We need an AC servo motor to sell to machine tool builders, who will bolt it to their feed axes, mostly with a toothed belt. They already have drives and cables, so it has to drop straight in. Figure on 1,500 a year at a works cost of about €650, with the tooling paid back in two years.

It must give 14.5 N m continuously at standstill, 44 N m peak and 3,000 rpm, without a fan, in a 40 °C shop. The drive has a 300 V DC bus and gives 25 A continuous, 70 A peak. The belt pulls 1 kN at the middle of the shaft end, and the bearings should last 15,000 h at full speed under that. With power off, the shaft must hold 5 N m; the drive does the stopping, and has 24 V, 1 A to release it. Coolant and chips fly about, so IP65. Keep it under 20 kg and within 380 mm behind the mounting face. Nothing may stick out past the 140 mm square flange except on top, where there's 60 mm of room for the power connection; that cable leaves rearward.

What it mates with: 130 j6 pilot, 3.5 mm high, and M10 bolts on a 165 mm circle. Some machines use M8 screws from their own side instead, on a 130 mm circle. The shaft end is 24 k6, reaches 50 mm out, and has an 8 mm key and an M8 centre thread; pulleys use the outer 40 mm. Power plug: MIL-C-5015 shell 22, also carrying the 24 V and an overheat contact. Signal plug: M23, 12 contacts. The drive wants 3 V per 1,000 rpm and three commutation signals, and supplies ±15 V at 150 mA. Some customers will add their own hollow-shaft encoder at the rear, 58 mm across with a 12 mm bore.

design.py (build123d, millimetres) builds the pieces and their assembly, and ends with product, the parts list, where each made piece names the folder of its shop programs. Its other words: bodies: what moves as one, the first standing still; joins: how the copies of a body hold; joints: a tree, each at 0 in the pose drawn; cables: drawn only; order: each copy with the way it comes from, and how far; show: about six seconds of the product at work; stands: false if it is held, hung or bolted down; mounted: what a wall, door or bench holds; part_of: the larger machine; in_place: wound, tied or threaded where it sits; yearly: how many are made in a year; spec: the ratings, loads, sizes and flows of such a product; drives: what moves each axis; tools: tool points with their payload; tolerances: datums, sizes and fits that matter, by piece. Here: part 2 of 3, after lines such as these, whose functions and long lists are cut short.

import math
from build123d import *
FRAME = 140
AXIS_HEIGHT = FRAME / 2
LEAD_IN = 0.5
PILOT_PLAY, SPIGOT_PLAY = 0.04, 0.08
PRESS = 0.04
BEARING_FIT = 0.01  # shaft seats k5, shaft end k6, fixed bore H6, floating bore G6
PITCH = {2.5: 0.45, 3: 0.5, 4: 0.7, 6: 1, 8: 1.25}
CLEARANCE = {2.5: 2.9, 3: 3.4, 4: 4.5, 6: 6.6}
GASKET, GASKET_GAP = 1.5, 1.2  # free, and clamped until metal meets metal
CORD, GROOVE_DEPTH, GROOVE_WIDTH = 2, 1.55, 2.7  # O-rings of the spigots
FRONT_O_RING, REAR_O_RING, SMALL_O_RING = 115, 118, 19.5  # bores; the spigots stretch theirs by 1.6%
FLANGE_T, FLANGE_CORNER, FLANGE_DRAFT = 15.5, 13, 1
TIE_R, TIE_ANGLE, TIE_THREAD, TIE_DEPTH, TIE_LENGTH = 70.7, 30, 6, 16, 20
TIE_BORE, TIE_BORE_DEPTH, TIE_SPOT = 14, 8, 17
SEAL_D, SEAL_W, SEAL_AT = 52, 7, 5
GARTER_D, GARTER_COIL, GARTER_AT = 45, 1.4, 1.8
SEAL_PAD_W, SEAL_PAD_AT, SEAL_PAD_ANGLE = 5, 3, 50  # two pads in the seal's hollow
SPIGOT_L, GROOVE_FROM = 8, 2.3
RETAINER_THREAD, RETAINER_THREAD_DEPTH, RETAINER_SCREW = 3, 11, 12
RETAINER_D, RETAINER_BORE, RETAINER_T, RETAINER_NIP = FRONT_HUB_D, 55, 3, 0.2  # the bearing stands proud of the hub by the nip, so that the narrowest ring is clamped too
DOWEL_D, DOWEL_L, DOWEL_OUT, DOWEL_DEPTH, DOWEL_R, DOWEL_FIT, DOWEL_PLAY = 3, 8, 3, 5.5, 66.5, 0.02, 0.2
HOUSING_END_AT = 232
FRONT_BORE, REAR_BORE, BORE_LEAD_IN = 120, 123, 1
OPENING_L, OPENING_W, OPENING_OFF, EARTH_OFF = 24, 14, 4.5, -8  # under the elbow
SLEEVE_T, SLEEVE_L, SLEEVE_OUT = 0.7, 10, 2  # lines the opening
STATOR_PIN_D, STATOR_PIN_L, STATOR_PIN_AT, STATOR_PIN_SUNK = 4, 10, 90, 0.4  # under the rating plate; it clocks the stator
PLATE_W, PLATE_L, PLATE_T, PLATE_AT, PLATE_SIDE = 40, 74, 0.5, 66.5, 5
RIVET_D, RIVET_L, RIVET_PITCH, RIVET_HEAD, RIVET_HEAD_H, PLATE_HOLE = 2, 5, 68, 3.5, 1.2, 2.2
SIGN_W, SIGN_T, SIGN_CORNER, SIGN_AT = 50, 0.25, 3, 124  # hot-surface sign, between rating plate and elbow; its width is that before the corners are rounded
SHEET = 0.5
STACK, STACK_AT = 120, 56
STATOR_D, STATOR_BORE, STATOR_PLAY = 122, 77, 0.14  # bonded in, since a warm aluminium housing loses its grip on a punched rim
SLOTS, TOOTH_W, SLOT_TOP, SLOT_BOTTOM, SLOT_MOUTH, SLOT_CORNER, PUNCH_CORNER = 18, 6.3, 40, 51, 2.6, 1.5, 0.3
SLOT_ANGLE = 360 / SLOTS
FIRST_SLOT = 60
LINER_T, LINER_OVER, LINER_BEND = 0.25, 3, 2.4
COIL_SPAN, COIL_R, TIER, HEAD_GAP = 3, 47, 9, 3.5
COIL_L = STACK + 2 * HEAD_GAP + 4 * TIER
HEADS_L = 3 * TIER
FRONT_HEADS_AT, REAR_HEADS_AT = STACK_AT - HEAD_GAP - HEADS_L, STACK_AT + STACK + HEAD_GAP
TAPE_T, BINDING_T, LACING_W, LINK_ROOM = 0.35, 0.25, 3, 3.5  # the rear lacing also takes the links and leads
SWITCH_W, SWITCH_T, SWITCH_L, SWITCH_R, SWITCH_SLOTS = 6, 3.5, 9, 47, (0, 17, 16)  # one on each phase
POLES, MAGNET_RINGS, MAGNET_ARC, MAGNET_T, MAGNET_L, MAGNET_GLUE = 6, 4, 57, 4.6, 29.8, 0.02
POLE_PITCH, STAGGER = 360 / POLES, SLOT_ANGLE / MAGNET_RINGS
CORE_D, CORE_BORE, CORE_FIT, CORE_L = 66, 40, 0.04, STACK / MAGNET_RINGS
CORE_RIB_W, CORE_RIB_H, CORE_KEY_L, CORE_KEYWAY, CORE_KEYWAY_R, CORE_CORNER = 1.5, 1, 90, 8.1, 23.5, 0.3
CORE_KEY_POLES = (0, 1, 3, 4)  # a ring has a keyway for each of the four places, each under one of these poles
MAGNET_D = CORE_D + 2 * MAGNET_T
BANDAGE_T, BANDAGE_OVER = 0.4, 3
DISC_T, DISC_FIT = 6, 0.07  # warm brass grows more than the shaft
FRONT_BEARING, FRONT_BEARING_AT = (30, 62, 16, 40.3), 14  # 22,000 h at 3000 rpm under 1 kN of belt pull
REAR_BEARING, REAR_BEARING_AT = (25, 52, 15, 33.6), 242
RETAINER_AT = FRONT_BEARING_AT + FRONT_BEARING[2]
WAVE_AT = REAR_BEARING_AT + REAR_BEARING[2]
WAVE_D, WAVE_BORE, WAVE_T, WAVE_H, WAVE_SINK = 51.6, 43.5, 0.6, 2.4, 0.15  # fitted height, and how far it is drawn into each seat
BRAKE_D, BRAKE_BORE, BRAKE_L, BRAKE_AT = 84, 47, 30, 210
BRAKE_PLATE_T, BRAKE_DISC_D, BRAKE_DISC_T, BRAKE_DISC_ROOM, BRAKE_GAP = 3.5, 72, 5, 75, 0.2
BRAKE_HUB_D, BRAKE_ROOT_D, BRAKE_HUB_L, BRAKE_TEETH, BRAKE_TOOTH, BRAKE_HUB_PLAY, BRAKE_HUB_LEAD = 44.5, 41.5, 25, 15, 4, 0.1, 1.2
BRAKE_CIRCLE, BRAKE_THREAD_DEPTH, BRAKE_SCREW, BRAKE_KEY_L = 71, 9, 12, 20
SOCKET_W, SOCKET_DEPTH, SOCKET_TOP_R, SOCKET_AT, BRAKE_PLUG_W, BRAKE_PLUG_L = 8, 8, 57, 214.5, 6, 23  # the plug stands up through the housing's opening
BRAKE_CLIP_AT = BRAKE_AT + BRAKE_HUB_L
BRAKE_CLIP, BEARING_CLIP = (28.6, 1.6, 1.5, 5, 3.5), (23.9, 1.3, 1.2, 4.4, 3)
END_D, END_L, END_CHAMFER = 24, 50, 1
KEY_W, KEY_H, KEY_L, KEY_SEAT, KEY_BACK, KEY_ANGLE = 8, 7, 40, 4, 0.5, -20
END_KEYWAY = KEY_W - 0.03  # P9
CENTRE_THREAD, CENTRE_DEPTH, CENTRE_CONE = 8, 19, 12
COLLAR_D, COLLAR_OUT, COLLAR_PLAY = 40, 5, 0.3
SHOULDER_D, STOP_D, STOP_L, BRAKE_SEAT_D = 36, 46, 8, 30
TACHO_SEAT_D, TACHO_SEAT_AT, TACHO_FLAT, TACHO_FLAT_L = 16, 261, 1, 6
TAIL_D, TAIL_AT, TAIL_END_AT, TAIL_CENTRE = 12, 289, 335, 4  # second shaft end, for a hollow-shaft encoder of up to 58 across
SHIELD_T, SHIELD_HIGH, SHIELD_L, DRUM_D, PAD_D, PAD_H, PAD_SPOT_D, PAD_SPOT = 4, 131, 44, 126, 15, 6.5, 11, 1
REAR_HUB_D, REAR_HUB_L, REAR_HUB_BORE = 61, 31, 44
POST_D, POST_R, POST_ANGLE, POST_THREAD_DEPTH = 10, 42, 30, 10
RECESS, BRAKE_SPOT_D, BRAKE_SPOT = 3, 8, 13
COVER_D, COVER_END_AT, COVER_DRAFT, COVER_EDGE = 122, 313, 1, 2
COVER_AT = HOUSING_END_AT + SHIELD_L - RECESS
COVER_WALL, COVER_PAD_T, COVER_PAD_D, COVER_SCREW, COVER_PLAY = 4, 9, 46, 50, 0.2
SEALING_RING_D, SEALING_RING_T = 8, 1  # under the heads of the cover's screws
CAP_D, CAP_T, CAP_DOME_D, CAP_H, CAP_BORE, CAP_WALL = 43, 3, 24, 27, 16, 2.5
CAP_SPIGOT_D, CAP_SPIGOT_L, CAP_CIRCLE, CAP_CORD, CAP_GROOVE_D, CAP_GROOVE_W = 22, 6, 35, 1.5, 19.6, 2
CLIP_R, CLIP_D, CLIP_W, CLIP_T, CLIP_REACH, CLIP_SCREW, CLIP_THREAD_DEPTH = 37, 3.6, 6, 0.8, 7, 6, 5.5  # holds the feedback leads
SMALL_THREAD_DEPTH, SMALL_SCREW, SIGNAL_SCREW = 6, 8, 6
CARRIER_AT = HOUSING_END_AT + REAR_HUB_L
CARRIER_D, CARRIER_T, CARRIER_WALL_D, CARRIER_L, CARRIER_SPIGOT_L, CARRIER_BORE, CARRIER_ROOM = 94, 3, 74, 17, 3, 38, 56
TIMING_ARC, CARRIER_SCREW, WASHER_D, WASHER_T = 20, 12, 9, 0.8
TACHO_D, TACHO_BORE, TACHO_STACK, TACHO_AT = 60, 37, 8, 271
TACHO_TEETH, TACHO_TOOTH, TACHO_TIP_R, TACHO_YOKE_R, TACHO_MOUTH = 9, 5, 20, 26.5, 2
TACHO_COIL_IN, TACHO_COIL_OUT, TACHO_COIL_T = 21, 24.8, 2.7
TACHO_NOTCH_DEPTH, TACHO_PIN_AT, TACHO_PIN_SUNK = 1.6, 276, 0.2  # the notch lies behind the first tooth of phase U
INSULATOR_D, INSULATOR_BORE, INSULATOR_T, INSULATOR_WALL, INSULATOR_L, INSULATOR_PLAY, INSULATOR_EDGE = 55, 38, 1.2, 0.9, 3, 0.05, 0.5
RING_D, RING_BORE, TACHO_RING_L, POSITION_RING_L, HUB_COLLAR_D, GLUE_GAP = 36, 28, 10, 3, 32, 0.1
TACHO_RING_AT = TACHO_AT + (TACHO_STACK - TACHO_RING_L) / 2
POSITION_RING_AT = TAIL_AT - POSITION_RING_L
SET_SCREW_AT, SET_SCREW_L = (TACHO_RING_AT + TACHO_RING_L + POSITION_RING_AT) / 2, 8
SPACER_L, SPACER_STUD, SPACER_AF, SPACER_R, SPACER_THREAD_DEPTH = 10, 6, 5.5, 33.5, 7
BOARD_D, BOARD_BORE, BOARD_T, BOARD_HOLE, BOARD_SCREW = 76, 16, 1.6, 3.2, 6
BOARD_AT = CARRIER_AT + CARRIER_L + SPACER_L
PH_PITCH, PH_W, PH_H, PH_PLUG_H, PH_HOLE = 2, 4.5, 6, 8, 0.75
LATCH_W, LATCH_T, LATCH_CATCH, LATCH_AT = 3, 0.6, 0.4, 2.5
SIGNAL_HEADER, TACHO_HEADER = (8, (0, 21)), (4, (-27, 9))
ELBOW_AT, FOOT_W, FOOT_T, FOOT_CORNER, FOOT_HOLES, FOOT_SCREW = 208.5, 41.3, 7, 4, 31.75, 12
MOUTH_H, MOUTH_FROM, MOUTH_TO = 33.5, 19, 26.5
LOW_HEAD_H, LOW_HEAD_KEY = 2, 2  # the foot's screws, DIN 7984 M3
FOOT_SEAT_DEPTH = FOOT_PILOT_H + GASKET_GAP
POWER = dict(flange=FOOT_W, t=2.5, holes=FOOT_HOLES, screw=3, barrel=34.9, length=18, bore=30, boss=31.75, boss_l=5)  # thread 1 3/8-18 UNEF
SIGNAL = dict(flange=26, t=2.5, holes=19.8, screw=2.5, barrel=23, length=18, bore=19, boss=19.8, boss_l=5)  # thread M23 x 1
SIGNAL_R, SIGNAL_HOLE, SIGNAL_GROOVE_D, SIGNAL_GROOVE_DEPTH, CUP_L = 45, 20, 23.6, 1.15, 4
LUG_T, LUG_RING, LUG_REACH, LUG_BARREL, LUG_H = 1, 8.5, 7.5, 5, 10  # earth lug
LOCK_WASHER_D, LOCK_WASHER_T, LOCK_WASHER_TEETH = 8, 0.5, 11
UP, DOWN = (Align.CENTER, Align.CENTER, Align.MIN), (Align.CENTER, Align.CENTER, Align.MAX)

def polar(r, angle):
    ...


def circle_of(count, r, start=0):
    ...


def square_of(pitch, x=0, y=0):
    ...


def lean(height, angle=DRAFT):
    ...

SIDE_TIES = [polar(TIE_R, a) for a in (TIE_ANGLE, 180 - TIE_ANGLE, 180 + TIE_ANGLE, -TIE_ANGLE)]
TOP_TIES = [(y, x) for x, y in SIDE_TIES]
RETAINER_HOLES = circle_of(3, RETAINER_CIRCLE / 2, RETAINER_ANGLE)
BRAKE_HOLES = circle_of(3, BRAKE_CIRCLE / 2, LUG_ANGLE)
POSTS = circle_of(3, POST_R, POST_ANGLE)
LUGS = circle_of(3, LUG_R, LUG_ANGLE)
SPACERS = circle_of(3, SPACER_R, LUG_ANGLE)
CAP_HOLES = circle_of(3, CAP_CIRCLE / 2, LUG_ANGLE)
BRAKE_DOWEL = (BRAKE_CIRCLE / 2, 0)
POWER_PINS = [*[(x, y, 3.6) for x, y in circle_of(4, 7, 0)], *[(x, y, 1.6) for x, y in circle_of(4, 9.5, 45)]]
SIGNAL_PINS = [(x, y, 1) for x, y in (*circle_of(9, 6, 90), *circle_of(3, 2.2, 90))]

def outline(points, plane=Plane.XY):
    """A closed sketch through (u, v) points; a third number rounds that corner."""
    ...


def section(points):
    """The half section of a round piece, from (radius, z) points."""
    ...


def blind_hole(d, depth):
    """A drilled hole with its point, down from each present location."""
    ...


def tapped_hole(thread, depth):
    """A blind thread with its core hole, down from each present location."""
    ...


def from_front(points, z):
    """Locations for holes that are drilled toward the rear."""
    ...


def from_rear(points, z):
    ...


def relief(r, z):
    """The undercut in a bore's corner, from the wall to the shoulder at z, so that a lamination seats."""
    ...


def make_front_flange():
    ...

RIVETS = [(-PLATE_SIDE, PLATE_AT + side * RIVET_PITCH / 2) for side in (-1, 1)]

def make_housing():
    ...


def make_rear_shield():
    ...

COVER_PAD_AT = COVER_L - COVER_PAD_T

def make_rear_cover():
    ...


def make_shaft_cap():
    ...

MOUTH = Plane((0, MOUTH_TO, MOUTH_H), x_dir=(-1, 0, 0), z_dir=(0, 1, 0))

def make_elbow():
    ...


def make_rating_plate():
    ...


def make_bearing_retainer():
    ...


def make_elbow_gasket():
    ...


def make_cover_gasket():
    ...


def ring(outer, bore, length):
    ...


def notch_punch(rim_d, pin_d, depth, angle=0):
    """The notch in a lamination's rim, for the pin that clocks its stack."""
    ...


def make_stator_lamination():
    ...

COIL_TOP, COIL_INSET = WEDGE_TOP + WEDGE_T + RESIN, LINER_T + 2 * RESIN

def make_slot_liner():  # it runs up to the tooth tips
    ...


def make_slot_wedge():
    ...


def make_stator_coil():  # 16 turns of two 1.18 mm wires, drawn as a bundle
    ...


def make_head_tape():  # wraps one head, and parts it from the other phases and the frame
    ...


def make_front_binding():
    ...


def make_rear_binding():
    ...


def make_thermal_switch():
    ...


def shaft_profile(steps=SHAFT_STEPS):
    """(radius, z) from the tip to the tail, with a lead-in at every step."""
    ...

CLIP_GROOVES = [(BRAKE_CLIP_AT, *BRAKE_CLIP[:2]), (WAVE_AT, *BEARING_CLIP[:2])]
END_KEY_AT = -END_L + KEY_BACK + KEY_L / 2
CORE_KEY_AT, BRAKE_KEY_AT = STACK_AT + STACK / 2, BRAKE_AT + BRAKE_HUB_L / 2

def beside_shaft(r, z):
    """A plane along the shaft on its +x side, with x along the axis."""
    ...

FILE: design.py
def make_shaft():
    with BuildPart() as shaft:
        revolve(section([(0, -END_L), *shaft_profile()]), Axis.Z)
        for z, d, width in CLIP_GROOVES:
            revolve(section([(d / 2, z), (STOP_D / 2, z), (STOP_D / 2, z + width), (d / 2, z + width)]), Axis.Z, mode=Mode.SUBTRACT)
        with BuildSketch(beside_shaft(END_D / 2 - KEY_SEAT, END_KEY_AT - KEY_W / 2)):
            SlotOverall(KEY_L + KEY_W, END_KEYWAY)  # open at the tip
        with BuildSketch(beside_shaft(CORE_BORE / 2 - KEY_SEAT, CORE_KEY_AT)):
            SlotOverall(CORE_KEY_L, KEY_W)
        with BuildSketch(beside_shaft(BRAKE_SEAT_D / 2 - KEY_SEAT, BRAKE_KEY_AT)):
            SlotOverall(BRAKE_KEY_L, KEY_W)
        with BuildSketch(beside_shaft(TACHO_SEAT_D / 2 - TACHO_FLAT, SET_SCREW_AT)):
            Rectangle(TACHO_FLAT_L, TACHO_SEAT_D)
        extrude(amount=KEY_H, mode=Mode.SUBTRACT)
        with Locations(*from_front([(0, 0)], -END_L)):
            tapped_hole(CENTRE_THREAD, CENTRE_DEPTH)
            Cone(0, CENTRE_CONE / 2, CENTRE_CONE / 2 / lean(1, 30), align=DOWN, mode=Mode.SUBTRACT)
        with Locations((0, 0, TAIL_END_AT)):
            Cone(0, TAIL_CENTRE / 2, TAIL_CENTRE / 2 / lean(1, 30), align=DOWN, mode=Mode.SUBTRACT)
    return shaft.part


COLLAR_BORE = FRONT_BEARING[0] + BEARING_FIT - PRESS
COLLAR_OUTSIDE = [(COLLAR_D / 2 - LEAD_IN, -COLLAR_OUT), (COLLAR_D / 2, 1 - COLLAR_OUT), (COLLAR_D / 2, FRONT_BEARING_AT - 2), (SHOULDER_D / 2, FRONT_BEARING_AT)]
COLLAR_INSIDE = [(COLLAR_BORE / 2 + LEAD_IN, FRONT_BEARING_AT), (COLLAR_BORE / 2, FRONT_BEARING_AT - LEAD_IN), (COLLAR_BORE / 2, -1, 0.8), ((END_D + COLLAR_PLAY) / 2, -1), ((END_D + COLLAR_PLAY) / 2, -COLLAR_OUT)]


def make_seal_collar():
    with BuildPart() as collar:
        revolve(section(COLLAR_OUTSIDE + COLLAR_INSIDE), Axis.Z)
    return collar.part


def stagger(row):
    """How far the poles of a ring stand from the shaft's key."""
    return (row - (MAGNET_RINGS - 1) / 2) * STAGGER


CORE_KEYWAYS = [pole * POLE_PITCH - stagger(row) for row, pole in enumerate(CORE_KEY_POLES)]


def core_outside():
    """Low ribs stand between the magnets, and set their pitch."""
    with BuildSketch() as outside:
        Circle(CORE_D / 2)
        with PolarLocations(CORE_D / 2, POLES, POLE_PITCH / 2):
            RectangleRounded(2 * CORE_RIB_H, CORE_RIB_W, CORE_CORNER)
    return outside.sketch


def core_inside(stock=0):
    with BuildSketch() as inside:
        Circle((CORE_BORE - CORE_FIT) / 2 - stock)
        for angle in CORE_KEYWAYS:
            with PolarLocations(CORE_KEYWAY_R, 1, angle):
                RectangleRounded(KEY_H, CORE_KEYWAY, CORE_CORNER, align=(Align.MAX, Align.CENTER))
    return inside.sketch


def core_ring(stock=0):
    """Stock in the bore ends each lead-in in a flat, which spares the punches a feather edge."""
    bore = (CORE_BORE - CORE_FIT) / 2
    with BuildPart() as core:
        extrude(core_outside(), amount=CORE_L)
        extrude(core_inside(stock), amount=CORE_L, mode=Mode.SUBTRACT)
        with Locations(*from_front([(0, 0)], 0), (0, 0, CORE_L)):
            Cone(bore, bore + LEAD_IN, LEAD_IN, align=DOWN, mode=Mode.SUBTRACT)
    return core.part


def make_rotor_core():
    return core_ring()


def make_balancing_disc():
    with BuildPart() as disc:
        Cylinder(MAGNET_D / 2, DISC_T, align=UP)
        Hole((CORE_BORE - DISC_FIT) / 2)
        chamfer(disc.edges().filter_by(GeomType.CIRCLE), LEAD_IN)
    return disc.part


def make_magnet():
    with BuildPart() as magnet:
        revolve(section([(CORE_D / 2 + MAGNET_GLUE, 0), (MAGNET_D / 2, 0), (MAGNET_D / 2, MAGNET_L), (CORE_D / 2 + MAGNET_GLUE, MAGNET_L)]), Axis.Z, MAGNET_ARC)
    return magnet.part


def make_bandage():
    return ring(MAGNET_D + 2 * BANDAGE_T, MAGNET_D, STACK + 2 * BANDAGE_OVER)


# ---------------------------------------------------------------- Feedback unit

CARRIER_SEAT = TACHO_AT - CARRIER_AT
CARRIER_INSIDE = [
    (TACHO_D / 2 + LEAD_IN, CARRIER_L), (TACHO_D / 2, CARRIER_L - LEAD_IN), *relief(TACHO_D / 2, CARRIER_SEAT),
    (CARRIER_ROOM / 2, CARRIER_SEAT), (CARRIER_ROOM / 2, CARRIER_T), (CARRIER_BORE / 2, CARRIER_T), (CARRIER_BORE / 2, -CARRIER_SPIGOT_L),
]
CARRIER_SPIGOT = [((REAR_HUB_BORE - PILOT_PLAY) / 2 - LEAD_IN, -CARRIER_SPIGOT_L), ((REAR_HUB_BORE - PILOT_PLAY) / 2, LEAD_IN - CARRIER_SPIGOT_L), ((REAR_HUB_BORE - PILOT_PLAY) / 2, 0), (CARRIER_D / 2, 0)]
CARRIER_OUTSIDE = [(CARRIER_D / 2, CARRIER_T), (CARRIER_WALL_D / 2, CARRIER_T), (CARRIER_WALL_D / 2, CARRIER_L - LEAD_IN), (CARRIER_WALL_D / 2 - LEAD_IN, CARRIER_L)]


def make_tacho_carrier():
    with BuildPart() as carrier:
        revolve(section(CARRIER_INSIDE + CARRIER_SPIGOT + CARRIER_OUTSIDE), Axis.Z)
        with BuildSketch():  # slots to time the commutation
            with PolarLocations(0, 3, POST_ANGLE):
                SlotArc(CenterArc((0, 0), POST_R, -TIMING_ARC / 2, TIMING_ARC, mode=Mode.PRIVATE), CLEARANCE[4])
        extrude(amount=CARRIER_T, dir=(0, 0, 1), mode=Mode.SUBTRACT)
        with Locations(*from_rear(SPACERS, CARRIER_L)):
            tapped_hole(3, SPACER_THREAD_DEPTH)
        with Locations(beside_shaft(0, TACHO_PIN_AT - CARRIER_AT)):  # for the pin that clocks the stack to the Hall latches
            Cylinder((DOWEL_D - DOWEL_FIT) / 2, CARRIER_D / 2, align=UP, mode=Mode.SUBTRACT)
    return carrier.part


def tacho_slot(inset=0, mouth=TACHO_MOUTH):
    """The slot between the teeth at 0 and at 40 degrees, or the room in it behind a lining of that thickness."""
    pitch = 360 / TACHO_TEETH
    with BuildSketch() as slot:
        Circle(TACHO_YOKE_R - inset)
        Circle(TACHO_TIP_R + inset, mode=Mode.SUBTRACT)
        with PolarLocations(TACHO_D / 4, TACHO_TEETH):
            Rectangle(TACHO_D / 2, TACHO_TOOTH + 2 * inset, mode=Mode.SUBTRACT)
        Polygon((0, 0), polar(TACHO_D, 0), polar(TACHO_D, pitch), align=None, mode=Mode.INTERSECT)
        if inset < INSULATOR_WALL:
            fillet(slot.vertices(), PUNCH_CORNER)
        if mouth:
            with PolarLocations(TACHO_TIP_R, 1, pitch / 2):
                Rectangle(2 * (TACHO_TIP_R - TACHO_BORE / 2 + 1), mouth)
    return slot.sketch


TACHO_NOTCH = (TACHO_D, DOWEL_D, TACHO_NOTCH_DEPTH)
TACHO_LINING = INSULATOR_PLAY + INSULATOR_WALL


def make_tacho_lamination():
    punch, notch = tacho_slot(), notch_punch(*TACHO_NOTCH)
    with BuildPart() as lamination:
        with BuildSketch():
            Circle((TACHO_D - STATOR_PLAY) / 2)
            Circle(TACHO_BORE / 2, mode=Mode.SUBTRACT)
            with PolarLocations(0, TACHO_TEETH):
                add(punch, mode=Mode.SUBTRACT)
            add(notch, mode=Mode.SUBTRACT)
        extrude(amount=SHEET)
    return lamination.part


def make_tacho_insulator():  # one on each face of the stack, with a sleeve into each slot
    sleeve, window = tacho_slot(INSULATOR_PLAY, mouth=0), tacho_slot(TACHO_LINING, TACHO_MOUTH + 2 * INSULATOR_PLAY)
    flank = TACHO_TOOTH / 2 + TACHO_LINING
    with BuildPart() as insulator:
        Cylinder(INSULATOR_D / 2, INSULATOR_T, align=UP)
        Hole(INSULATOR_BORE / 2)
        with BuildSketch():
            with PolarLocations(0, TACHO_TEETH):
                add(sleeve)
        extrude(amount=INSULATOR_L, dir=(0, 0, -1))
        with BuildSketch():
            with PolarLocations(0, TACHO_TEETH):
                add(window)
        extrude(amount=INSULATOR_L, both=True, mode=Mode.SUBTRACT)
        top = insulator.faces().sort_by(Axis.Z)[-1].edges().filter_by(GeomType.LINE)
        fillet([edge for edge in top if abs(edge.center().cross(edge.tangent_at()).Z) > flank - 0.01], INSULATOR_EDGE)  # where the wire turns
    return insulator.part


def make_tacho_winding():  # nine tooth coils in star, joined by their crossovers
    wide, long = TACHO_TOOTH + 2 * TACHO_LINING, TACHO_STACK + 2 * INSULATOR_T
    with BuildPart() as winding:
        for k in range(TACHO_TEETH):
            with BuildSketch(Plane.YZ.rotated((0, 0, k * 360 / TACHO_TEETH)).offset(TACHO_COIL_IN)):
                with Locations((0, TACHO_STACK / 2)):
                    RectangleRounded(wide + 2 * TACHO_COIL_T, long + 2 * TACHO_COIL_T, INSULATOR_EDGE + TACHO_COIL_T)
                    RectangleRounded(wide, long, INSULATOR_EDGE, mode=Mode.SUBTRACT)
        extrude(amount=TACHO_COIL_OUT - TACHO_COIL_IN)
        with Locations((0, 0, TACHO_STACK + INSULATOR_T + TACHO_COIL_T / 2)):
            Torus(TACHO_COIL_OUT, 0.8)
    return winding.part


HUB_L = TAIL_AT - TACHO_SEAT_AT
HUB_COLLAR = (TACHO_RING_AT + TACHO_RING_L - TACHO_SEAT_AT, POSITION_RING_AT - TACHO_SEAT_AT)


def make_tacho_hub():
    with BuildPart() as hub:
        Cylinder((RING_BORE - GLUE_GAP) / 2, HUB_L, align=UP)
        Hole(TACHO_SEAT_D / 2)
        chamfer(hub.edges().filter_by(GeomType.CIRCLE), LEAD_IN)
        with BuildSketch(Plane.XY.offset(HUB_COLLAR[0])):
            Circle(HUB_COLLAR_D / 2)
            Circle(TACHO_SEAT_D / 2, mode=Mode.SUBTRACT)
        extrude(amount=HUB_COLLAR[1] - HUB_COLLAR[0])
        with Locations(beside_shaft(0, SET_SCREW_AT - TACHO_SEAT_AT)):
            Cylinder(4 / 2, HUB_COLLAR_D, align=UP, mode=Mode.SUBTRACT)
    return hub.part


def magnet_ring(length):
    with BuildPart() as part:
        Cylinder(RING_D / 2, length, align=UP)
        Hole(RING_BORE / 2)
        chamfer(part.edges().filter_by(GeomType.CIRCLE), 0.4)
    return part.part


def make_tacho_ring():
    return magnet_ring(TACHO_RING_L)


def make_position_ring():
    return magnet_ring(POSITION_RING_L)


def header_pins(count, middle=(0, 0)):
    return [(middle[0] + (k - (count - 1) / 2) * PH_PITCH, middle[1]) for k in range(count)]


def make_feedback_board():
    with BuildPart() as board:
        with BuildSketch():
            Circle(BOARD_D / 2)
            Circle(BOARD_BORE / 2, mode=Mode.SUBTRACT)
            with Locations(*SPACERS):
                Circle(BOARD_HOLE / 2, mode=Mode.SUBTRACT)
            with Locations(*header_pins(*SIGNAL_HEADER), *header_pins(*TACHO_HEADER)):
                Circle(PH_HOLE / 2, mode=Mode.SUBTRACT)
        extrude(amount=BOARD_T)
    return board.part


# ---------------------------------------------------------------- Bought parts


def latch_nose(wall):
    """The ramp on a socket's wall at -y, behind which its plug catches."""
    return outline([(-wall, LATCH_AT), (-wall - LATCH_CATCH, LATCH_AT), (-wall, LATCH_AT + 3 * LATCH_CATCH)], Plane.YZ)


def latch_arm(root, wall, top):
    """A plug's springy arm, which reaches down outside that wall."""
    arm = -wall - LATCH_CATCH
    return outline([(-root, top), (arm - LATCH_T, top), (arm - LATCH_T, LATCH_AT - 1), (arm, LATCH_AT - 1), (-wall, LATCH_AT), (arm, LATCH_AT), (arm, top - LATCH_T), (-root, top - LATCH_T)], Plane.YZ)


def header(count):
    """A shroud with a key window and a nose for the plug's latch, on square pins."""
    with BuildPart() as part:
        Box((count + 1) * PH_PITCH, PH_W, PH_H, align=UP)
        with Locations((0, 0, 1.5)):
            Box((count + 1) * PH_PITCH - 1, PH_W - 1, PH_H, align=UP, mode=Mode.SUBTRACT)
        with Locations((0, PH_W / 2, 1.5)):
            Box((count - 1) * PH_PITCH, PH_W / 2, PH_H, align=UP, mode=Mode.SUBTRACT)
        with Locations(*[(x, y, -3) for x, y in header_pins(count)]):
            Box(0.5, 0.5, 3 + PH_H - 1, align=UP)
        extrude(latch_nose(PH_W / 2), amount=LATCH_W / 2, both=True)
    return part.part


def plug(count):
    """A crimp housing with a key and a latch."""
    with BuildPart() as part:
        with Locations((0, 0, 1.5)):
            Box((count + 1) * PH_PITCH - 1, PH_W - 1, PH_PLUG_H - 1.5, align=UP)
        with Locations((0, PH_W / 2 - 0.5, 1.5)):
            Box((count - 1) * PH_PITCH - 0.2, 1, PH_PLUG_H - 1.5, align=UP)
        with Locations((0, 0, PH_H)):
            Box((count + 1) * PH_PITCH, PH_W, PH_PLUG_H - PH_H, align=UP)
        with Locations(*header_pins(count)):
            Box(0.5, 0.5, PH_H - 0.5, align=UP, mode=Mode.SUBTRACT)
        extrude(latch_arm(PH_W / 2, PH_W / 2, PH_PLUG_H), amount=LATCH_W / 2, both=True)
    return part.part


def receptacle_shell(flange, t, holes, screw, barrel, length, bore, boss, boss_l):
    with BuildPart() as shell:
        with BuildSketch():
            RectangleRounded(flange, flange, (flange - holes) / 2 - 0.5)
            with Locations(*square_of(holes)):
                Circle(screw / 2 + 0.1, mode=Mode.SUBTRACT)
        extrude(amount=t)
        Cylinder(barrel / 2, t + length, align=UP)
        chamfer(shell.edges().group_by(Axis.Z)[-1], 0.8)
        Cylinder(boss / 2, boss_l, align=DOWN)
        with Locations((0, 0, t + length)):
            CounterBoreHole(bore / 2 - 1, bore / 2, length - 2)
        with Locations((0, bore / 2, t + 2)):
            Box(2, 2, length - 4, align=UP)  # polarising key
    return shell.part


def receptacle_insert(pins, t, bore, boss_l, **_):
    with BuildPart() as insert:
        with BuildSketch(Plane.XY.offset(-boss_l)):
            Circle(bore / 2 - 1)
            for x, y, d in pins:
                with Locations((x, y)):
                    Circle(d / 2, mode=Mode.SUBTRACT)
        extrude(amount=boss_l + t + 2)
    return insert.part


def receptacle_contacts(pins, t, length, boss_l, **_):
    with BuildPart() as contacts:
        for x, y, d in pins:
            with Locations((x, y, -boss_l)):
                Cylinder(d / 2, boss_l + t + length - 4, align=UP)
                Cylinder(d * 0.75, CUP_L, align=DOWN)  # crimp barrel
    return contacts.part


def make_lead_clip():  # the leads run along y, and the screw stands at -x
    r = CLIP_D / 2 + CLIP_T
    with BuildPart() as clip:
        with BuildSketch(Plane.XZ):
            with Locations((0, r)):
                Circle(r)
            Rectangle(CLIP_REACH + CLIP_W / 2, 2 * CLIP_T, align=(Align.MAX, Align.MIN))
            with Locations((0, r)):
                Circle(CLIP_D / 2, mode=Mode.SUBTRACT)
        extrude(amount=CLIP_W / 2, both=True)
        with Locations((-CLIP_REACH, 0)):
            Hole(3.2 / 2)
    return clip.part


def make_earth_lug():
    with BuildPart() as lug:
        with BuildSketch():
            Circle(LUG_RING / 2)
            Rectangle(LUG_REACH, LUG_BARREL - 1, align=(Align.MIN, Align.CENTER))
            Circle(4.3 / 2, mode=Mode.SUBTRACT)
        extrude(amount=LUG_T)
        with Locations((LUG_REACH, 0, 0)):
            Cylinder(LUG_BARREL / 2, LUG_H, align=UP)
    return lug.part


def make_lock_washer():
    with BuildPart() as washer:
        with BuildSketch():
            Circle(LOCK_WASHER_D / 2)
            Circle(4.3 / 2, mode=Mode.SUBTRACT)
            with PolarLocations(LOCK_WASHER_D / 2, LOCK_WASHER_TEETH):
                Rectangle(2, 0.4, mode=Mode.SUBTRACT)
        extrude(amount=LOCK_WASHER_T)
    return washer.part


def make_lead_sleeve():
    with BuildPart() as sleeve:
        with BuildSketch():
            SlotOverall(OPENING_L - GLUE_GAP, OPENING_W - GLUE_GAP)
            offset(amount=-SLEEVE_T, mode=Mode.SUBTRACT)
        extrude(amount=-SLEEVE_L)
    return sleeve.part


SOCKET = Plane((0, SOCKET_TOP_R - SOCKET_DEPTH, SOCKET_AT - BRAKE_AT), x_dir=(-1, 0, 0), z_dir=(0, 1, 0))  # its floor, in the brake
BRAKE_DISC_AT = BRAKE_AT + BRAKE_PLATE_T + BRAKE_GAP / 2


def brake_plug_sketch():
    """One corner is cut off as the key."""
    w = BRAKE_PLUG_W / 2
    return outline([(w, w), (-w, w), (-w, -w), (w / 2, -w), (w, -w / 2)])


def make_brake_body():  # friction plate, armature, springs and magnet, drawn released, with the coil's socket
    with BuildPart() as body:
        Cylinder(BRAKE_D / 2, BRAKE_L, align=UP)
        Hole(BRAKE_BORE / 2)
        chamfer(body.edges().filter_by(GeomType.CIRCLE), LEAD_IN)
        with Locations((0, 0, BRAKE_PLATE_T)):
            Cylinder(BRAKE_DISC_ROOM / 2, BRAKE_DISC_T + BRAKE_GAP, align=UP, mode=Mode.SUBTRACT)
        with BuildSketch(SOCKET.offset(SOCKET_DEPTH)):
            Rectangle(SOCKET_W, SOCKET_W)
        extrude(amount=BRAKE_D / 2 - 1 - SOCKET_TOP_R)
        extrude(SOCKET * brake_plug_sketch(), amount=SOCKET_DEPTH, mode=Mode.SUBTRACT)
        extrude(SOCKET * latch_nose(SOCKET_W / 2), amount=LATCH_W / 2, both=True)
        with Locations(*from_rear(BRAKE_HOLES, BRAKE_L)):
            tapped_hole(4, BRAKE_THREAD_DEPTH)
        with Locations((*BRAKE_DOWEL, BRAKE_L)):
            blind_hole(DOWEL_D + DOWEL_PLAY, DOWEL_OUT + 1)
    return body.part


def make_brake_plug():
    with BuildPart() as plug_body:
        extrude(brake_plug_sketch(), amount=BRAKE_PLUG_L)
        chamfer(plug_body.faces().sort_by(Axis.Z)[0].edges(), LEAD_IN)
        extrude(latch_arm(BRAKE_PLUG_W / 2, SOCKET_W / 2, SOCKET_DEPTH + 1), amount=LATCH_W / 2, both=True)
    return plug_body.part


def spline_sketch(play=0):
    with BuildSketch() as spline:
        Circle(BRAKE_ROOT_D / 2 + play)
        with PolarLocations(BRAKE_HUB_D / 2 + play, BRAKE_TEETH):
            Rectangle(BRAKE_TOOTH, BRAKE_TOOTH + play, align=(Align.MAX, Align.CENTER))
    return spline.sketch


def make_brake_disc():
    with BuildPart() as disc:
        Cylinder(BRAKE_DISC_D / 2, BRAKE_DISC_T, align=UP)
        extrude(spline_sketch(BRAKE_HUB_PLAY), amount=BRAKE_DISC_T, mode=Mode.SUBTRACT)
    return disc.part


def make_brake_hub():  # its teeth run out in a cone, which finds the disc
    tip, bore = BRAKE_HUB_D / 2, BRAKE_SEAT_D / 2 + BEARING_FIT
    with BuildPart() as hub:
        extrude(spline_sketch(), amount=BRAKE_HUB_L)
        revolve(section([
            (bore + LEAD_IN, 0), (tip + 1, 0), (tip + 1, BRAKE_HUB_L - BRAKE_HUB_LEAD - 1), (tip - BRAKE_HUB_LEAD, BRAKE_HUB_L), (bore, BRAKE_HUB_L), (bore, LEAD_IN),
        ]), Axis.Z, mode=Mode.INTERSECT)
        Box(BRAKE_SEAT_D / 2 + 3.3, KEY_W + 0.02, BRAKE_HUB_L, align=(Align.MIN, Align.CENTER, Align.MIN), mode=Mode.SUBTRACT)  # keyway to DIN 6885
    return hub.part


def ball_row(bore, outside, width, play=0):
    """The room that the balls sweep."""
    with BuildSketch(Plane.XZ) as row:
        with Locations(((bore + outside) / 4, width / 2)):
            Circle(0.15 * (outside - bore) + play)
    return row.sketch


def inner_ring(bore, outside, width, shoulder):
    with BuildPart() as part:
        Cylinder(shoulder / 2, width, align=UP)
        Hole(bore / 2)
        chamfer(part.edges().filter_by(GeomType.CIRCLE).group_by(SortBy.RADIUS)[0], LEAD_IN)
        revolve(ball_row(bore, outside, width), Axis.Z)
    return part.part


def outer_ring(bore, outside, width, shoulder):
    with BuildPart() as part:
        Cylinder(outside / 2, width, align=UP)
        chamfer(part.edges().filter_by(GeomType.CIRCLE), 0.3)
        Hole(shoulder / 2 + 0.1)
        revolve(ball_row(bore, outside, width, 0.04), Axis.Z, mode=Mode.SUBTRACT)
        for z in (0, width - 0.3):  # the shields lie back from the faces
            with Locations((0, 0, z)):
                Cylinder(outside / 2 - 4.5, 0.3, align=UP, mode=Mode.SUBTRACT)
    return part.part


def make_shaft_seal():  # its open side, with the garter spring, faces the machine
    r, room = COLLAR_D / 2, (SEAL_D - COLLAR_D) / 2
    with BuildPart() as seal:
        revolve(section([
            (r + room, 0), (r + room, SEAL_W - LEAD_IN), (r + room - LEAD_IN, SEAL_W), (r + 1.2, SEAL_W), (r + 1.2, 4.8), (r, 2), (r + 1, 0.5), (r + 2.2, 0.5),
            (r + 2.2, 5), (r + room - 1.5, 5), (r + room - 1.5, 0),
        ]), Axis.Z)
        with BuildSketch(Plane.XY.offset(SEAL_PAD_AT)):
            with PolarLocations(r + room / 2 + LEAD_IN, 2, SEAL_PAD_ANGLE):
                Rectangle(room / 2 + LEAD_IN, SEAL_PAD_W)
        extrude(amount=SEAL_W - 1 - SEAL_PAD_AT)
        add(make_garter_spring(), mode=Mode.SUBTRACT)
    return seal.part


def make_garter_spring():
    with BuildPart() as spring:
        with Locations((0, 0, GARTER_AT)):
            Torus(GARTER_D / 2, GARTER_COIL / 2)
    return spring.part

def make_wave_washer():
    wave = (WAVE_H - WAVE_T) / 2 + WAVE_SINK
    rims = [Edge.make_spline([(*polar(d / 2, a), wave + wave * math.cos(math.radians(3 * a))) for a in range(0, 360, 10)], periodic=True) for d in (WAVE_BORE, WAVE_D)]
    with BuildPart() as washer:
        extrude(Face.make_surface_from_curves(*rims), amount=WAVE_T, dir=(0, 0, 1))
    return washer.part


def circlip(groove, slot, t, lug, back):
    inner, gap, wide, hole = groove / 2, 4.2, 4, 2
    across = (gap + wide) / 2
    with BuildPart() as clip:
        with BuildSketch():
            with Locations((0, 0.2 * back)):
                Circle(inner + 0.8 * back)
            with Locations((-across, -0.6 * inner), (across, -0.6 * inner)):
                Rectangle(wide, inner + lug, align=(Align.CENTER, Align.MAX))
            Circle(inner + lug, mode=Mode.INTERSECT)
            Circle(inner, mode=Mode.SUBTRACT)
            Rectangle(gap, inner + 2 * lug, align=(Align.CENTER, Align.MAX), mode=Mode.SUBTRACT)
            down = math.sqrt((inner + lug - hole) ** 2 - across**2)
            with Locations((-across, -down), (across, -down)):
                Circle(hole / 2, mode=Mode.SUBTRACT)
        extrude(amount=t)
    return clip.part


def key(length):
    with BuildPart() as part:
        with BuildSketch():
            SlotOverall(length, KEY_W)
        extrude(amount=KEY_H)
        chamfer(part.faces().sort_by(Axis.Z)[0].edges() + part.faces().sort_by(Axis.Z)[-1].edges(), 0.3)
    return part.part


def o_ring(bore, cord):
    with BuildPart() as part:
        Torus((bore + cord) / 2, cord / 2)
    return part.part


def spigot_o_ring(bore):
    """Drawn as it sits: stretched over the spigot, and squeezed between the groove's floor and the housing's bore."""
    return o_ring(bore - GROOVE_DEPTH - CORD, CORD)


def cap_screw(d, length, low=False):
    head, socket = {2.5: (4.5, 2), 3: (5.5, 2.5), 4: (7, 3), 6: (10, 5)}[d]
    height, socket = (LOW_HEAD_H, LOW_HEAD_KEY) if low else (d, socket)
    with BuildPart() as screw:
        Cylinder(head / 2, height, align=UP)
        chamfer(screw.edges().group_by(Axis.Z)[-1], d / 10)
        Cylinder(d / 2, length, align=DOWN)
        chamfer(screw.edges().group_by(Axis.Z)[0], 0.6 * PITCH[d])
        with BuildSketch(Plane.XY.offset(height)):
            RegularPolygon(socket / 2, 6, major_radius=False)
        extrude(amount=-0.55 * d, mode=Mode.SUBTRACT)
    return screw.part


def make_set_screw():
    with BuildPart() as screw:
        Cylinder(4 / 2, SET_SCREW_L, align=DOWN)
        chamfer(screw.edges().group_by(Axis.Z)[0], 0.45)
        with BuildSketch():
            RegularPolygon(1, 6, major_radius=False)
        extrude(amount=-2, mode=Mode.SUBTRACT)
    return screw.part


def dowel_pin(d, length):
    with BuildPart() as dowel:
        Cylinder(d / 2, length, align=UP)
        chamfer(dowel.edges().filter_by(GeomType.CIRCLE), d / 10)
    return dowel.part


def make_drive_rivet():
    with BuildPart() as rivet:
        revolve(section([(0, -RIVET_L), (RIVET_D / 2 - 0.2, -RIVET_L), (RIVET_D / 2, 0.6 - RIVET_L), (RIVET_D / 2, 0), (RIVET_HEAD / 2, 0), (RIVET_HEAD / 2, RIVET_HEAD_H, RIVET_HEAD_H - 0.1), (0, RIVET_HEAD_H)]), Axis.Z)
    return rivet.part


def make_hot_surface_sign():  # an equilateral triangle, with the symbol printed on it
    with BuildPart() as sign:
        extrude(outline([(-SIGN_W / 2, 0, SIGN_CORNER), (SIGN_W / 2, 0, SIGN_CORNER), (0, SIGN_W * math.sqrt(3) / 2, SIGN_CORNER)]), amount=SIGN_T, dir=(0, 0, 1))
    return sign.part


def make_spacer():
    with BuildPart() as spacer:
        with BuildSketch():
            RegularPolygon(SPACER_AF / 2, 6, major_radius=False)
        extrude(amount=SPACER_L)
        Cylinder(3 / 2, SPACER_STUD, align=DOWN)
        chamfer(spacer.edges().group_by(Axis.Z)[0], 0.3)
        with Locations((0, 0, SPACER_L)):
            Cylinder(3 / 2, SPACER_STUD, align=DOWN, mode=Mode.SUBTRACT)
    return spacer.part


# ---------------------------------------------------------------- Places

MOTOR = Location(Plane((0, 0, AXIS_HEIGHT), x_dir=(-1, 0, 0), z_dir=(0, 1, 0)))
ELBOW = Location((0, ELBOW_AT, FRAME))
POWER_SEAT = ELBOW * Location(MOUTH)
SIGNAL_SEAT = MOTOR * Pos(0, -SIGNAL_R, COVER_END_AT)
FOOT_SEAT = ELBOW * Pos(0, 0, -FOOT_SEAT_DEPTH)
EARTH = FOOT_SEAT * Pos(0, EARTH_OFF)
CLIP = MOTOR * Location((CLIP_R, 0, COVER_AT + COVER_PAD_AT), (180, 0, 0))
SHEETS, TACHO_SHEETS, COILS = round(STACK / SHEET), round(TACHO_STACK / SHEET), SLOTS // 2
GASKET_SINK = (GASKET - GASKET_GAP) / 2


def at(z, turn=0):
    return MOTOR * Location((0, 0, z), (0, 0, turn))


def slot_angle(slot):
    return FIRST_SLOT + slot * SLOT_ANGLE


def coil_front(coil):
    """Coil k lies in slots 2k and 2k + 3; the three phases stand one tier apart."""
    return STACK_AT - HEAD_GAP - TIER * (3 - coil % 3)


def coil_in(slot):
    return (slot - COIL_SPAN * (slot % 2)) // 2 % COILS


def coil_end(slot):
    """Where the coil side in a slot ends at the rear."""
    return coil_front(coil_in(slot)) + COIL_L


def pole_angle(row, pole):
    return KEY_ANGLE + stagger(row) + pole * POLE_PITCH


# Each thermal switch is bedded on the flank of a coil side, where it turns into its head
SWITCHES = [at(coil_end(slot) - SWITCH_L, slot_angle(slot - 0.5)) * Pos(SWITCH_R, (TOOTH_W - SWITCH_T) / 2 + COIL_INSET) for slot in SWITCH_SLOTS]
BRAKE_PLUG = at(BRAKE_AT) * Location(SOCKET)
BOARD = at(BOARD_AT + BOARD_T)

if __name__ == "__main__":
    stator_sheet, tacho_sheet = make_stator_lamination(), make_tacho_lamination()
    liner, wedge, coil, magnet, disc = make_slot_liner(), make_slot_wedge(), make_stator_coil(), make_magnet(), make_balancing_disc()
    head_tape, switch, core, insulator = make_head_tape(), make_thermal_switch(), make_rotor_core(), make_tacho_insulator()
    elbow_gasket, dowel, rivet, spacer, washer = make_elbow_gasket(), dowel_pin(DOWEL_D, DOWEL_L), make_drive_rivet(), make_spacer(), ring(WASHER_D, 4.3, WASHER_T)
    tie_screw, retainer_screw, brake_screw, carrier_screw = cap_screw(TIE_THREAD, TIE_LENGTH), cap_screw(RETAINER_THREAD, RETAINER_SCREW), cap_screw(4, BRAKE_SCREW), cap_screw(4, CARRIER_SCREW)
    cover_screw, foot_screw, small_screw, signal_screw, board_screw = cap_screw(4, COVER_SCREW), cap_screw(3, FOOT_SCREW, low=True), cap_screw(3, SMALL_SCREW), cap_screw(2.5, SIGNAL_SCREW), cap_screw(3, BOARD_SCREW)
    sealing_ring, small_o_ring = ring(SEALING_RING_D, 4.2, SEALING_RING_T), o_ring(SMALL_O_RING, CAP_CORD)
    rotor = at(0, KEY_ANGLE)
    assembly = Compound(children=[
        at(FLANGE_T) * make_housing(),  # Housing-1
        at(0) * make_front_flange(),  # Front flange-1
        at(HOUSING_END_AT) * make_rear_shield(),  # Rear shield-1
        at(COVER_AT) * make_rear_cover(),  # Rear cover-1
        at(COVER_END_AT) * make_shaft_cap(),  # Shaft cap-1
        ELBOW * make_elbow(),  # Elbow-1
        Pos(-PLATE_SIDE, PLATE_AT, FRAME) * make_rating_plate(),  # Rating plate-1
        *[Pos(x, y, FRAME + PLATE_T) * rivet for x, y in RIVETS],  # Drive rivet
        Pos(0, SIGN_AT, FRAME) * make_hot_surface_sign(),  # Hot-surface sign-1
        *[MOTOR * place * tie_screw for place in from_front(TOP_TIES, TIE_BORE_DEPTH)],  # Flange screw
        *[MOTOR * place * tie_screw for place in from_rear(SIDE_TIES, HOUSING_END_AT + PAD_H)],  # Shield screw
        *[at(z) * Pos(DOWEL_R, 0) * dowel for z in (FLANGE_T - DOWEL_OUT, HOUSING_END_AT + DOWEL_OUT - DOWEL_L)],  # Dowel
        at(BRAKE_AT + BRAKE_L - DOWEL_OUT) * Pos(BRAKE_DOWEL) * dowel,  # Dowel-3
        MOTOR * Location(beside_shaft(CARRIER_WALL_D / 2 - TACHO_PIN_SUNK - DOWEL_L, TACHO_PIN_AT)) * dowel,  # Dowel-4
        Pos(0, STATOR_PIN_AT, FRAME - STATOR_PIN_SUNK - STATOR_PIN_L) * dowel_pin(STATOR_PIN_D, STATOR_PIN_L),  # Stator pin-1
        at(FLANGE_T + GROOVE_FROM + GROOVE_WIDTH / 2) * spigot_o_ring(FRONT_BORE),  # Front O-ring-1
        at(HOUSING_END_AT - GROOVE_FROM - GROOVE_WIDTH / 2) * spigot_o_ring(REAR_BORE),  # Rear O-ring-1
        at(SEAL_AT) * make_shaft_seal(),  # Shaft seal-1
        at(SEAL_AT) * make_garter_spring(),  # Garter spring-1
        at(FRONT_BEARING_AT) * outer_ring(*FRONT_BEARING),  # Front bearing outer ring-1
        at(FRONT_BEARING_AT) * inner_ring(*FRONT_BEARING),  # Front bearing inner ring-1
        at(RETAINER_AT) * make_bearing_retainer(),  # Bearing retainer-1
        *[MOTOR * place * retainer_screw for place in from_rear(RETAINER_HOLES, RETAINER_AT + RETAINER_T)],  # Retainer screw
        at(REAR_BEARING_AT) * outer_ring(*REAR_BEARING),  # Rear bearing outer ring-1
        at(REAR_BEARING_AT) * inner_ring(*REAR_BEARING),  # Rear bearing inner ring-1
        at(WAVE_AT - WAVE_SINK) * make_wave_washer(),  # Wave washer-1
        *[at(STACK_AT + k * SHEET, FIRST_SLOT) * stator_sheet for k in range(SHEETS)],  # Stator lamination
        *[at(STACK_AT - LINER_OVER, slot_angle(k)) * liner for k in range(SLOTS)],  # Slot liner
        *[at(STACK_AT - LINER_OVER, slot_angle(k)) * wedge for k in range(SLOTS)],  # Slot wedge
        *[at(coil_front(k), slot_angle(2 * k)) * coil for k in range(COILS)],  # Stator coil
        *[at(coil_front(k) + z, slot_angle(2 * k)) * head_tape for z in (0, COIL_L - TIER) for k in range(COILS)],  # Head tape
        at(FRONT_HEADS_AT, FIRST_SLOT) * make_front_binding(),  # Front binding-1
        at(REAR_HEADS_AT, FIRST_SLOT) * make_rear_binding(),  # Rear binding-1
        *[place * switch for place in SWITCHES],  # Thermal switch
        rotor * make_shaft(),  # Shaft-1
        rotor * make_seal_collar(),  # Seal collar-1
        rotor * Location(beside_shaft(END_D / 2 - KEY_SEAT, END_KEY_AT)) * key(KEY_L),  # Shaft key-1
        *[at(z) * disc for z in (STACK_AT - DISC_T, STACK_AT + STACK)],  # Balancing disc
        rotor * Location(beside_shaft(CORE_BORE / 2 - KEY_SEAT, CORE_KEY_AT)) * key(CORE_KEY_L),  # Core key-1
        *[at(STACK_AT + row * CORE_L, KEY_ANGLE - angle) * core for row, angle in enumerate(CORE_KEYWAYS)],  # Rotor core
        *[at(STACK_AT + row * CORE_L + (CORE_L - MAGNET_L) / 2, pole_angle(row, pole) - MAGNET_ARC / 2) * magnet for row in range(MAGNET_RINGS) for pole in range(POLES)],  # Magnet
        at(STACK_AT - BANDAGE_OVER) * make_bandage(),  # Bandage-1
        at(BRAKE_AT) * make_brake_body(),  # Brake body-1
        at(BRAKE_DISC_AT, KEY_ANGLE) * make_brake_disc(),  # Brake disc-1
        at(BRAKE_AT, KEY_ANGLE) * make_brake_hub(),  # Brake hub-1
        BRAKE_PLUG * make_brake_plug(),  # Brake plug-1
        rotor * Location(beside_shaft(BRAKE_SEAT_D / 2 - KEY_SEAT, BRAKE_KEY_AT)) * key(BRAKE_KEY_L),  # Brake key-1
        at(BRAKE_CLIP_AT) * circlip(*BRAKE_CLIP),  # Brake circlip-1
        at(WAVE_AT) * circlip(*BEARING_CLIP),  # Bearing circlip-1
        *[MOTOR * place * brake_screw for place in from_rear(BRAKE_HOLES, HOUSING_END_AT + BRAKE_SPOT)],  # Brake screw
        at(TACHO_SEAT_AT, KEY_ANGLE) * make_tacho_hub(),  # Tacho hub-1
        at(TACHO_RING_AT) * make_tacho_ring(),  # Tacho magnet ring-1
        at(POSITION_RING_AT) * make_position_ring(),  # Position magnet ring-1
        rotor * Location(beside_shaft(TACHO_SEAT_D / 2 - TACHO_FLAT + SET_SCREW_L, SET_SCREW_AT)) * make_set_screw(),  # Set screw-1
        at(CARRIER_AT) * make_tacho_carrier(),  # Tacho carrier-1
        *[at(TACHO_AT + k * SHEET) * tacho_sheet for k in range(TACHO_SHEETS)],  # Tacho lamination
        *[MOTOR * place * insulator for place in (*from_front([(0, 0)], TACHO_AT), Pos(0, 0, TACHO_AT + TACHO_STACK))],  # Tacho insulator
        at(TACHO_AT) * make_tacho_winding(),  # Tacho winding-1
        *[MOTOR * place * washer for place in from_rear(POSTS, CARRIER_AT + CARRIER_T)],  # Carrier washer
        *[MOTOR * place * carrier_screw for place in from_rear(POSTS, CARRIER_AT + CARRIER_T + WASHER_T)],  # Carrier screw
        *[MOTOR * place * spacer for place in from_rear(SPACERS, CARRIER_AT + CARRIER_L)],  # Spacer
        at(BOARD_AT) * make_feedback_board(),  # Feedback board-1
        *[MOTOR * place * board_screw for place in from_rear(SPACERS, BOARD_AT + BOARD_T)],  # Board screw
        BOARD * Pos(*SIGNAL_HEADER[1]) * header(SIGNAL_HEADER[0]),  # Signal header-1
        BOARD * Pos(*SIGNAL_HEADER[1]) * plug(SIGNAL_HEADER[0]),  # Signal plug-1
        BOARD * Pos(*TACHO_HEADER[1]) * header(TACHO_HEADER[0]),  # Tacho header-1
        BOARD * Pos(*TACHO_HEADER[1]) * plug(TACHO_HEADER[0]),  # Tacho plug-1
        at(COVER_AT - GASKET_SINK) * make_cover_gasket(),  # Cover gasket-1
        *[MOTOR * place * sealing_ring for place in from_rear(LUGS, COVER_END_AT)],  # Sealing ring
        *[MOTOR * place * cover_screw for place in from_rear(LUGS, COVER_END_AT + SEALING_RING_T)],  # Cover screw
        at(COVER_END_AT - CAP_SPIGOT_L / 2) * small_o_ring,  # Cap O-ring-1
        *[MOTOR * place * small_screw for place in from_rear(CAP_HOLES, COVER_END_AT + CAP_T)],  # Cap screw
        SIGNAL_SEAT * Pos(0, 0, -SIGNAL_GROOVE_DEPTH / 2) * small_o_ring,  # Signal O-ring-1
        SIGNAL_SEAT * receptacle_shell(**SIGNAL),  # Signal receptacle shell-1
        SIGNAL_SEAT * receptacle_insert(SIGNAL_PINS, **SIGNAL),  # Signal receptacle insert-1
        SIGNAL_SEAT * receptacle_contacts(SIGNAL_PINS, **SIGNAL),  # Signal receptacle contacts-1
        *[SIGNAL_SEAT * place * signal_screw for place in from_rear(square_of(SIGNAL["holes"]), SIGNAL["t"])],  # Signal screw
        CLIP * make_lead_clip(),  # Lead clip-1
        CLIP * Pos(-CLIP_REACH, 0, 2 * CLIP_T) * cap_screw(3, CLIP_SCREW),  # Clip screw-1
        EARTH * make_earth_lug(),  # Earth lug-1
        EARTH * Pos(0, 0, LUG_T) * make_lock_washer(),  # Lock washer-1
        EARTH * Pos(0, 0, LUG_T + LOCK_WASHER_T) * cap_screw(4, SMALL_SCREW),  # Earth screw-1
        FOOT_SEAT * Pos(0, OPENING_OFF, SLEEVE_OUT) * make_lead_sleeve(),  # Lead sleeve-1
        *[seat * Pos(0, 0, -GASKET_SINK) * elbow_gasket for seat in (FOOT_SEAT, POWER_SEAT * Pos(0, 0, -GASKET_GAP))],  # Elbow gasket
        *[ELBOW * place * foot_screw for place in from_rear(square_of(FOOT_HOLES), FOOT_T)],  # Elbow screw
        POWER_SEAT * receptacle_shell(**POWER),  # Power receptacle shell-1
        POWER_SEAT * receptacle_insert(POWER_PINS, **POWER),  # Power receptacle insert-1
        POWER_SEAT * receptacle_contacts(POWER_PINS, **POWER),  # Power receptacle contacts-1
        *[POWER_SEAT * place * small_screw for place in from_rear(square_of(POWER["holes"]), POWER["t"])],  # Power screw
    ])


# ---------------------------------------------------------------- Wiring

POWER_WIRE, LINK_WIRE, THIN_WIRE, SIGNAL_WIRE = 3.2, 2, 1.5, 1  # PTFE 4 mm2, sleeved winding wire, PTFE 0.5 mm2, PTFE 0.14 mm2
HEADS_END_AT = REAR_HEADS_AT + HEADS_L
LINK_R, LOOP_R, BUNDLE_R = 55, 42, 1.2


def spot(place, x, y, z):
    return [round(v, 2) for v in (place * Pos(x, y, z)).position]


def way(place, x, y, z):
    return [round(v, 3) for v in (place * Pos(x, y, z)).position - place.position]


def round_motor(r, angle, z, out=0, along=0, rear=0):
    """A point of a lead, with its direction: outward, round the axis and rearward."""
    turned = at(0, angle)
    return ["stator", spot(turned, r, 0, z), way(turned, out, along, rear)]


def point(place, position, direction):
    return ["stator", spot(place, *position), way(place, *direction)]


def lead(d, colour, *through):
    return {"d": d, "finish": f"{colour} plastic", "through": list(through)}


def link(start, end, arch):
    """A sleeved link from the coil side in one slot to that in another: it arches out of both, and lies on the rear heads between them."""
    a, b = slot_angle(start), slot_angle(end)
    top = HEADS_END_AT + arch
    ends = [(angle, coil_end(slot % SLOTS), sign) for angle, slot, sign in ((a, start, 1), (b, end, -1))]
    rise, fall = ([
        *[round_motor(COIL_R, angle, z, rear=sign) for z in sorted({first, max(first, top - 3 * LINK_WIRE)})],
        round_motor(COIL_R + 2.5, angle + 8 * sign, top, out=0.5 * sign, along=1),
    ] for angle, first, sign in ends)
    return lead(LINK_WIRE, "yellow", *rise, round_motor(LINK_R, (a + b) / 2, HEADS_END_AT + LINK_ROOM / 2, along=1), *fall[::-1])


def to_cup(pin, x, y):
    """From (x, y) in the elbow's foot up to a crimp barrel of the power receptacle."""
    px, py, _ = POWER_PINS[pin]
    cup = -POWER["boss_l"] - CUP_L
    reach = MOUTH_TO + cup - y
    return [point(ELBOW, (x, y, MOUTH_H + py - reach - abs(x + px)), (0, 0, 1)), point(POWER_SEAT, (px, py, cup), (0, 0, 1))]


def through_opening(pin, x, y):
    return [point(FOOT_SEAT, (x, y, SLEEVE_OUT - SLEEVE_L), (0, 0, 1)), *to_cup(pin, x, y)]


def power_leads():  # each is cut 40 longer, to clip its pin into the receptacle outside the elbow; the slack that lies in the tower is not drawn
    rise = lambda slot, *heights: [round_motor(COIL_R, slot_angle(slot), z, rear=1) for z in (coil_end(slot), *heights)]
    brake = lambda x: point(BRAKE_PLUG, (x, 0, BRAKE_PLUG_L), (0, 0, 1))
    return [
        lead(POWER_WIRE, "brown", *rise(0, 205), round_motor(50, 72.5, 216, out=0.5, along=0.85), *through_opening(0, -7.5, 6)),
        lead(POWER_WIRE, "black", *rise(2, 199), *through_opening(2, 7, 1.5)),
        lead(POWER_WIRE, "grey", *rise(4), round_motor(48, 126, 218, along=-1), round_motor(50, 108, 217.5, out=0.5, along=-0.85), *through_opening(3, 7.3, 7)),
        lead(POWER_WIRE, "green", point(EARTH, (LUG_REACH, 0, LUG_H), (0, 0, 1)), point(ELBOW, (2, -6, 26), (-0.2, 0.2, 1)), point(ELBOW, (0, 8, MOUTH_H + POWER_PINS[1][1]), (0, 1, 0)), to_cup(1, 0, 0)[-1]),
        lead(THIN_WIRE, "red", brake(1.3), *to_cup(7, -2, 8)),
        lead(THIN_WIRE, "blue", brake(-1.3), point(ELBOW, (3, 10, 11), (0.3, 0.2, 1)), *to_cup(6, 5.5, 10)),
    ]


def switch_leads():
    """From the receptacle through the three thermal switches, and back."""
    def tail(k, side, sign):
        start = coil_end(SWITCH_SLOTS[k]) - SWITCH_L
        return [point(SWITCHES[k], (1.2 * side, 0, z), (0, 0, sign)) for z in sorted({SWITCH_L, HEADS_END_AT - start})][::sign]

    over = lambda angle, along: round_motor(COIL_R - 2.5, angle, HEADS_END_AT + 9, along=along)
    behind = lambda angle, z: round_motor(LINK_R + 1, angle, HEADS_END_AT + z, along=1)
    return [
        lead(THIN_WIRE, "white", *tail(0, 1, 1), behind(63, 6.5), round_motor(LINK_R, 77, HEADS_END_AT + 4, out=0.3, along=1), *through_opening(4, -7, 1.5)),
        *[lead(THIN_WIRE, "white", *tail(k, -1, 1), over(slot_angle(SWITCH_SLOTS[k] - 0.9), -1), *tail(k + 1, 1, -1)) for k in range(2)],
        lead(THIN_WIRE, "white", *tail(2, -1, 1), round_motor(COIL_R + 2, 8, HEADS_END_AT + 8, out=1), behind(22, 8.5), behind(55, 8.5), round_motor(LINK_R - 2, 79, HEADS_END_AT + 2.5, out=0.1, along=1), *through_opening(5, -3, 0)),
    ]


def winding_links():
    series = [link(2 * k + COIL_SPAN, 2 * k + 2 * COIL_SPAN, 1.5 + 2.4 * (k % 3)) for k in range(COILS - 3)]
    return [*series, link(15, 17, 5), link(17, 19, 6)]  # the last two make the star point


def feedback_leads():
    leads = []
    for k, ((x, y), colour) in enumerate(zip(header_pins(*SIGNAL_HEADER), ("black", "red", "brown", "orange", "yellow", "white", "blue", "grey"))):
        px, py, _ = SIGNAL_PINS[(k + 1) % len(SIGNAL_PINS)]
        out, rear = [*circle_of(SIGNAL_HEADER[0] - 1, BUNDLE_R), (0, 0)][k]
        level = COVER_AT + COVER_PAD_AT - CLIP_T - CLIP_D / 2 + rear
        bow = round_motor(LOOP_R + out, 50, level + 4, along=-1)  # long enough to lift the cover off and reach the plug
        clip = [point(MOTOR, (CLIP_R + out, side * CLIP_W / 2, level), (0, -1, 0)) for side in (1, -1)]
        leads.append(lead(
            SIGNAL_WIRE, colour, point(BOARD, (x, y, PH_PLUG_H), (0, 0, 1)), point(BOARD, (x + 1.5, y + 4, PH_PLUG_H + 4), (0.35, 0.94, 0)), bow, *clip,
            round_motor(CLIP_R + out, -50, level - 5, along=-1),
            point(SIGNAL_SEAT, (px + 5, py, -SIGNAL["boss_l"] - CUP_L - 5), (-1, 0, 0)), point(SIGNAL_SEAT, (px, py, -SIGNAL["boss_l"] - CUP_L), (0, 0, 1)),
        ))
    for k, ((x, y), colour) in enumerate(zip(header_pins(*TACHO_HEADER), ("brown", "black", "grey", "blue"))):
        angle = 165 - 4 * k
        ex, ey = polar(BOARD_D / 2 + 3, angle)  # past the board's edge, and in an arch down into the plug
        leads.append(lead(
            SIGNAL_WIRE, colour, round_motor(TACHO_COIL_OUT, angle, TACHO_AT + TACHO_STACK + INSULATOR_T + TACHO_COIL_T, rear=1), round_motor(TACHO_COIL_OUT + 4.5, angle, BOARD_AT - 3.5, out=1),
            point(BOARD, (ex, ey, 1.5), (0, 0, 1)), point(BOARD, (ex, ey, PH_PLUG_H), (0, 0, 1)),
            point(BOARD, ((ex + x) / 2, (ey + y) / 2, PH_PLUG_H + 5.5), Vector(x - ex, y - ey).normalized()), point(BOARD, (x, y, PH_PLUG_H), (0, 0, -1)),
        ))
    return leads


def copies(name, count, first=1):
    return [f"{name}-{k}" for k in range(first, count + 1)]


def put(names, direction, travel):
    return {"put": [names] if isinstance(names, str) else names, "from": direction, "travel": travel}


def stack(sheets):
    return [{"put": sheets[:1]}, *[put(sheet, REAR, 1) for sheet in sheets[1:]]]


def made(folder, material, finish):
    return {"folder": folder, "material": material, "finish": finish}


def bought(name, material, finish, grams, **more):
    return {"bought": name, "material": material, "finish": finish, "grams": grams, **more}


def screws(d, length, finish="blackened steel"):
    return {"bought": f"ISO4762 M{d}x{length}", "finish": finish}


def fkm_o_ring(bore, cord):
    return {"bought": f"ORING {bore}x{cord}", "material": "rubber FKM"}
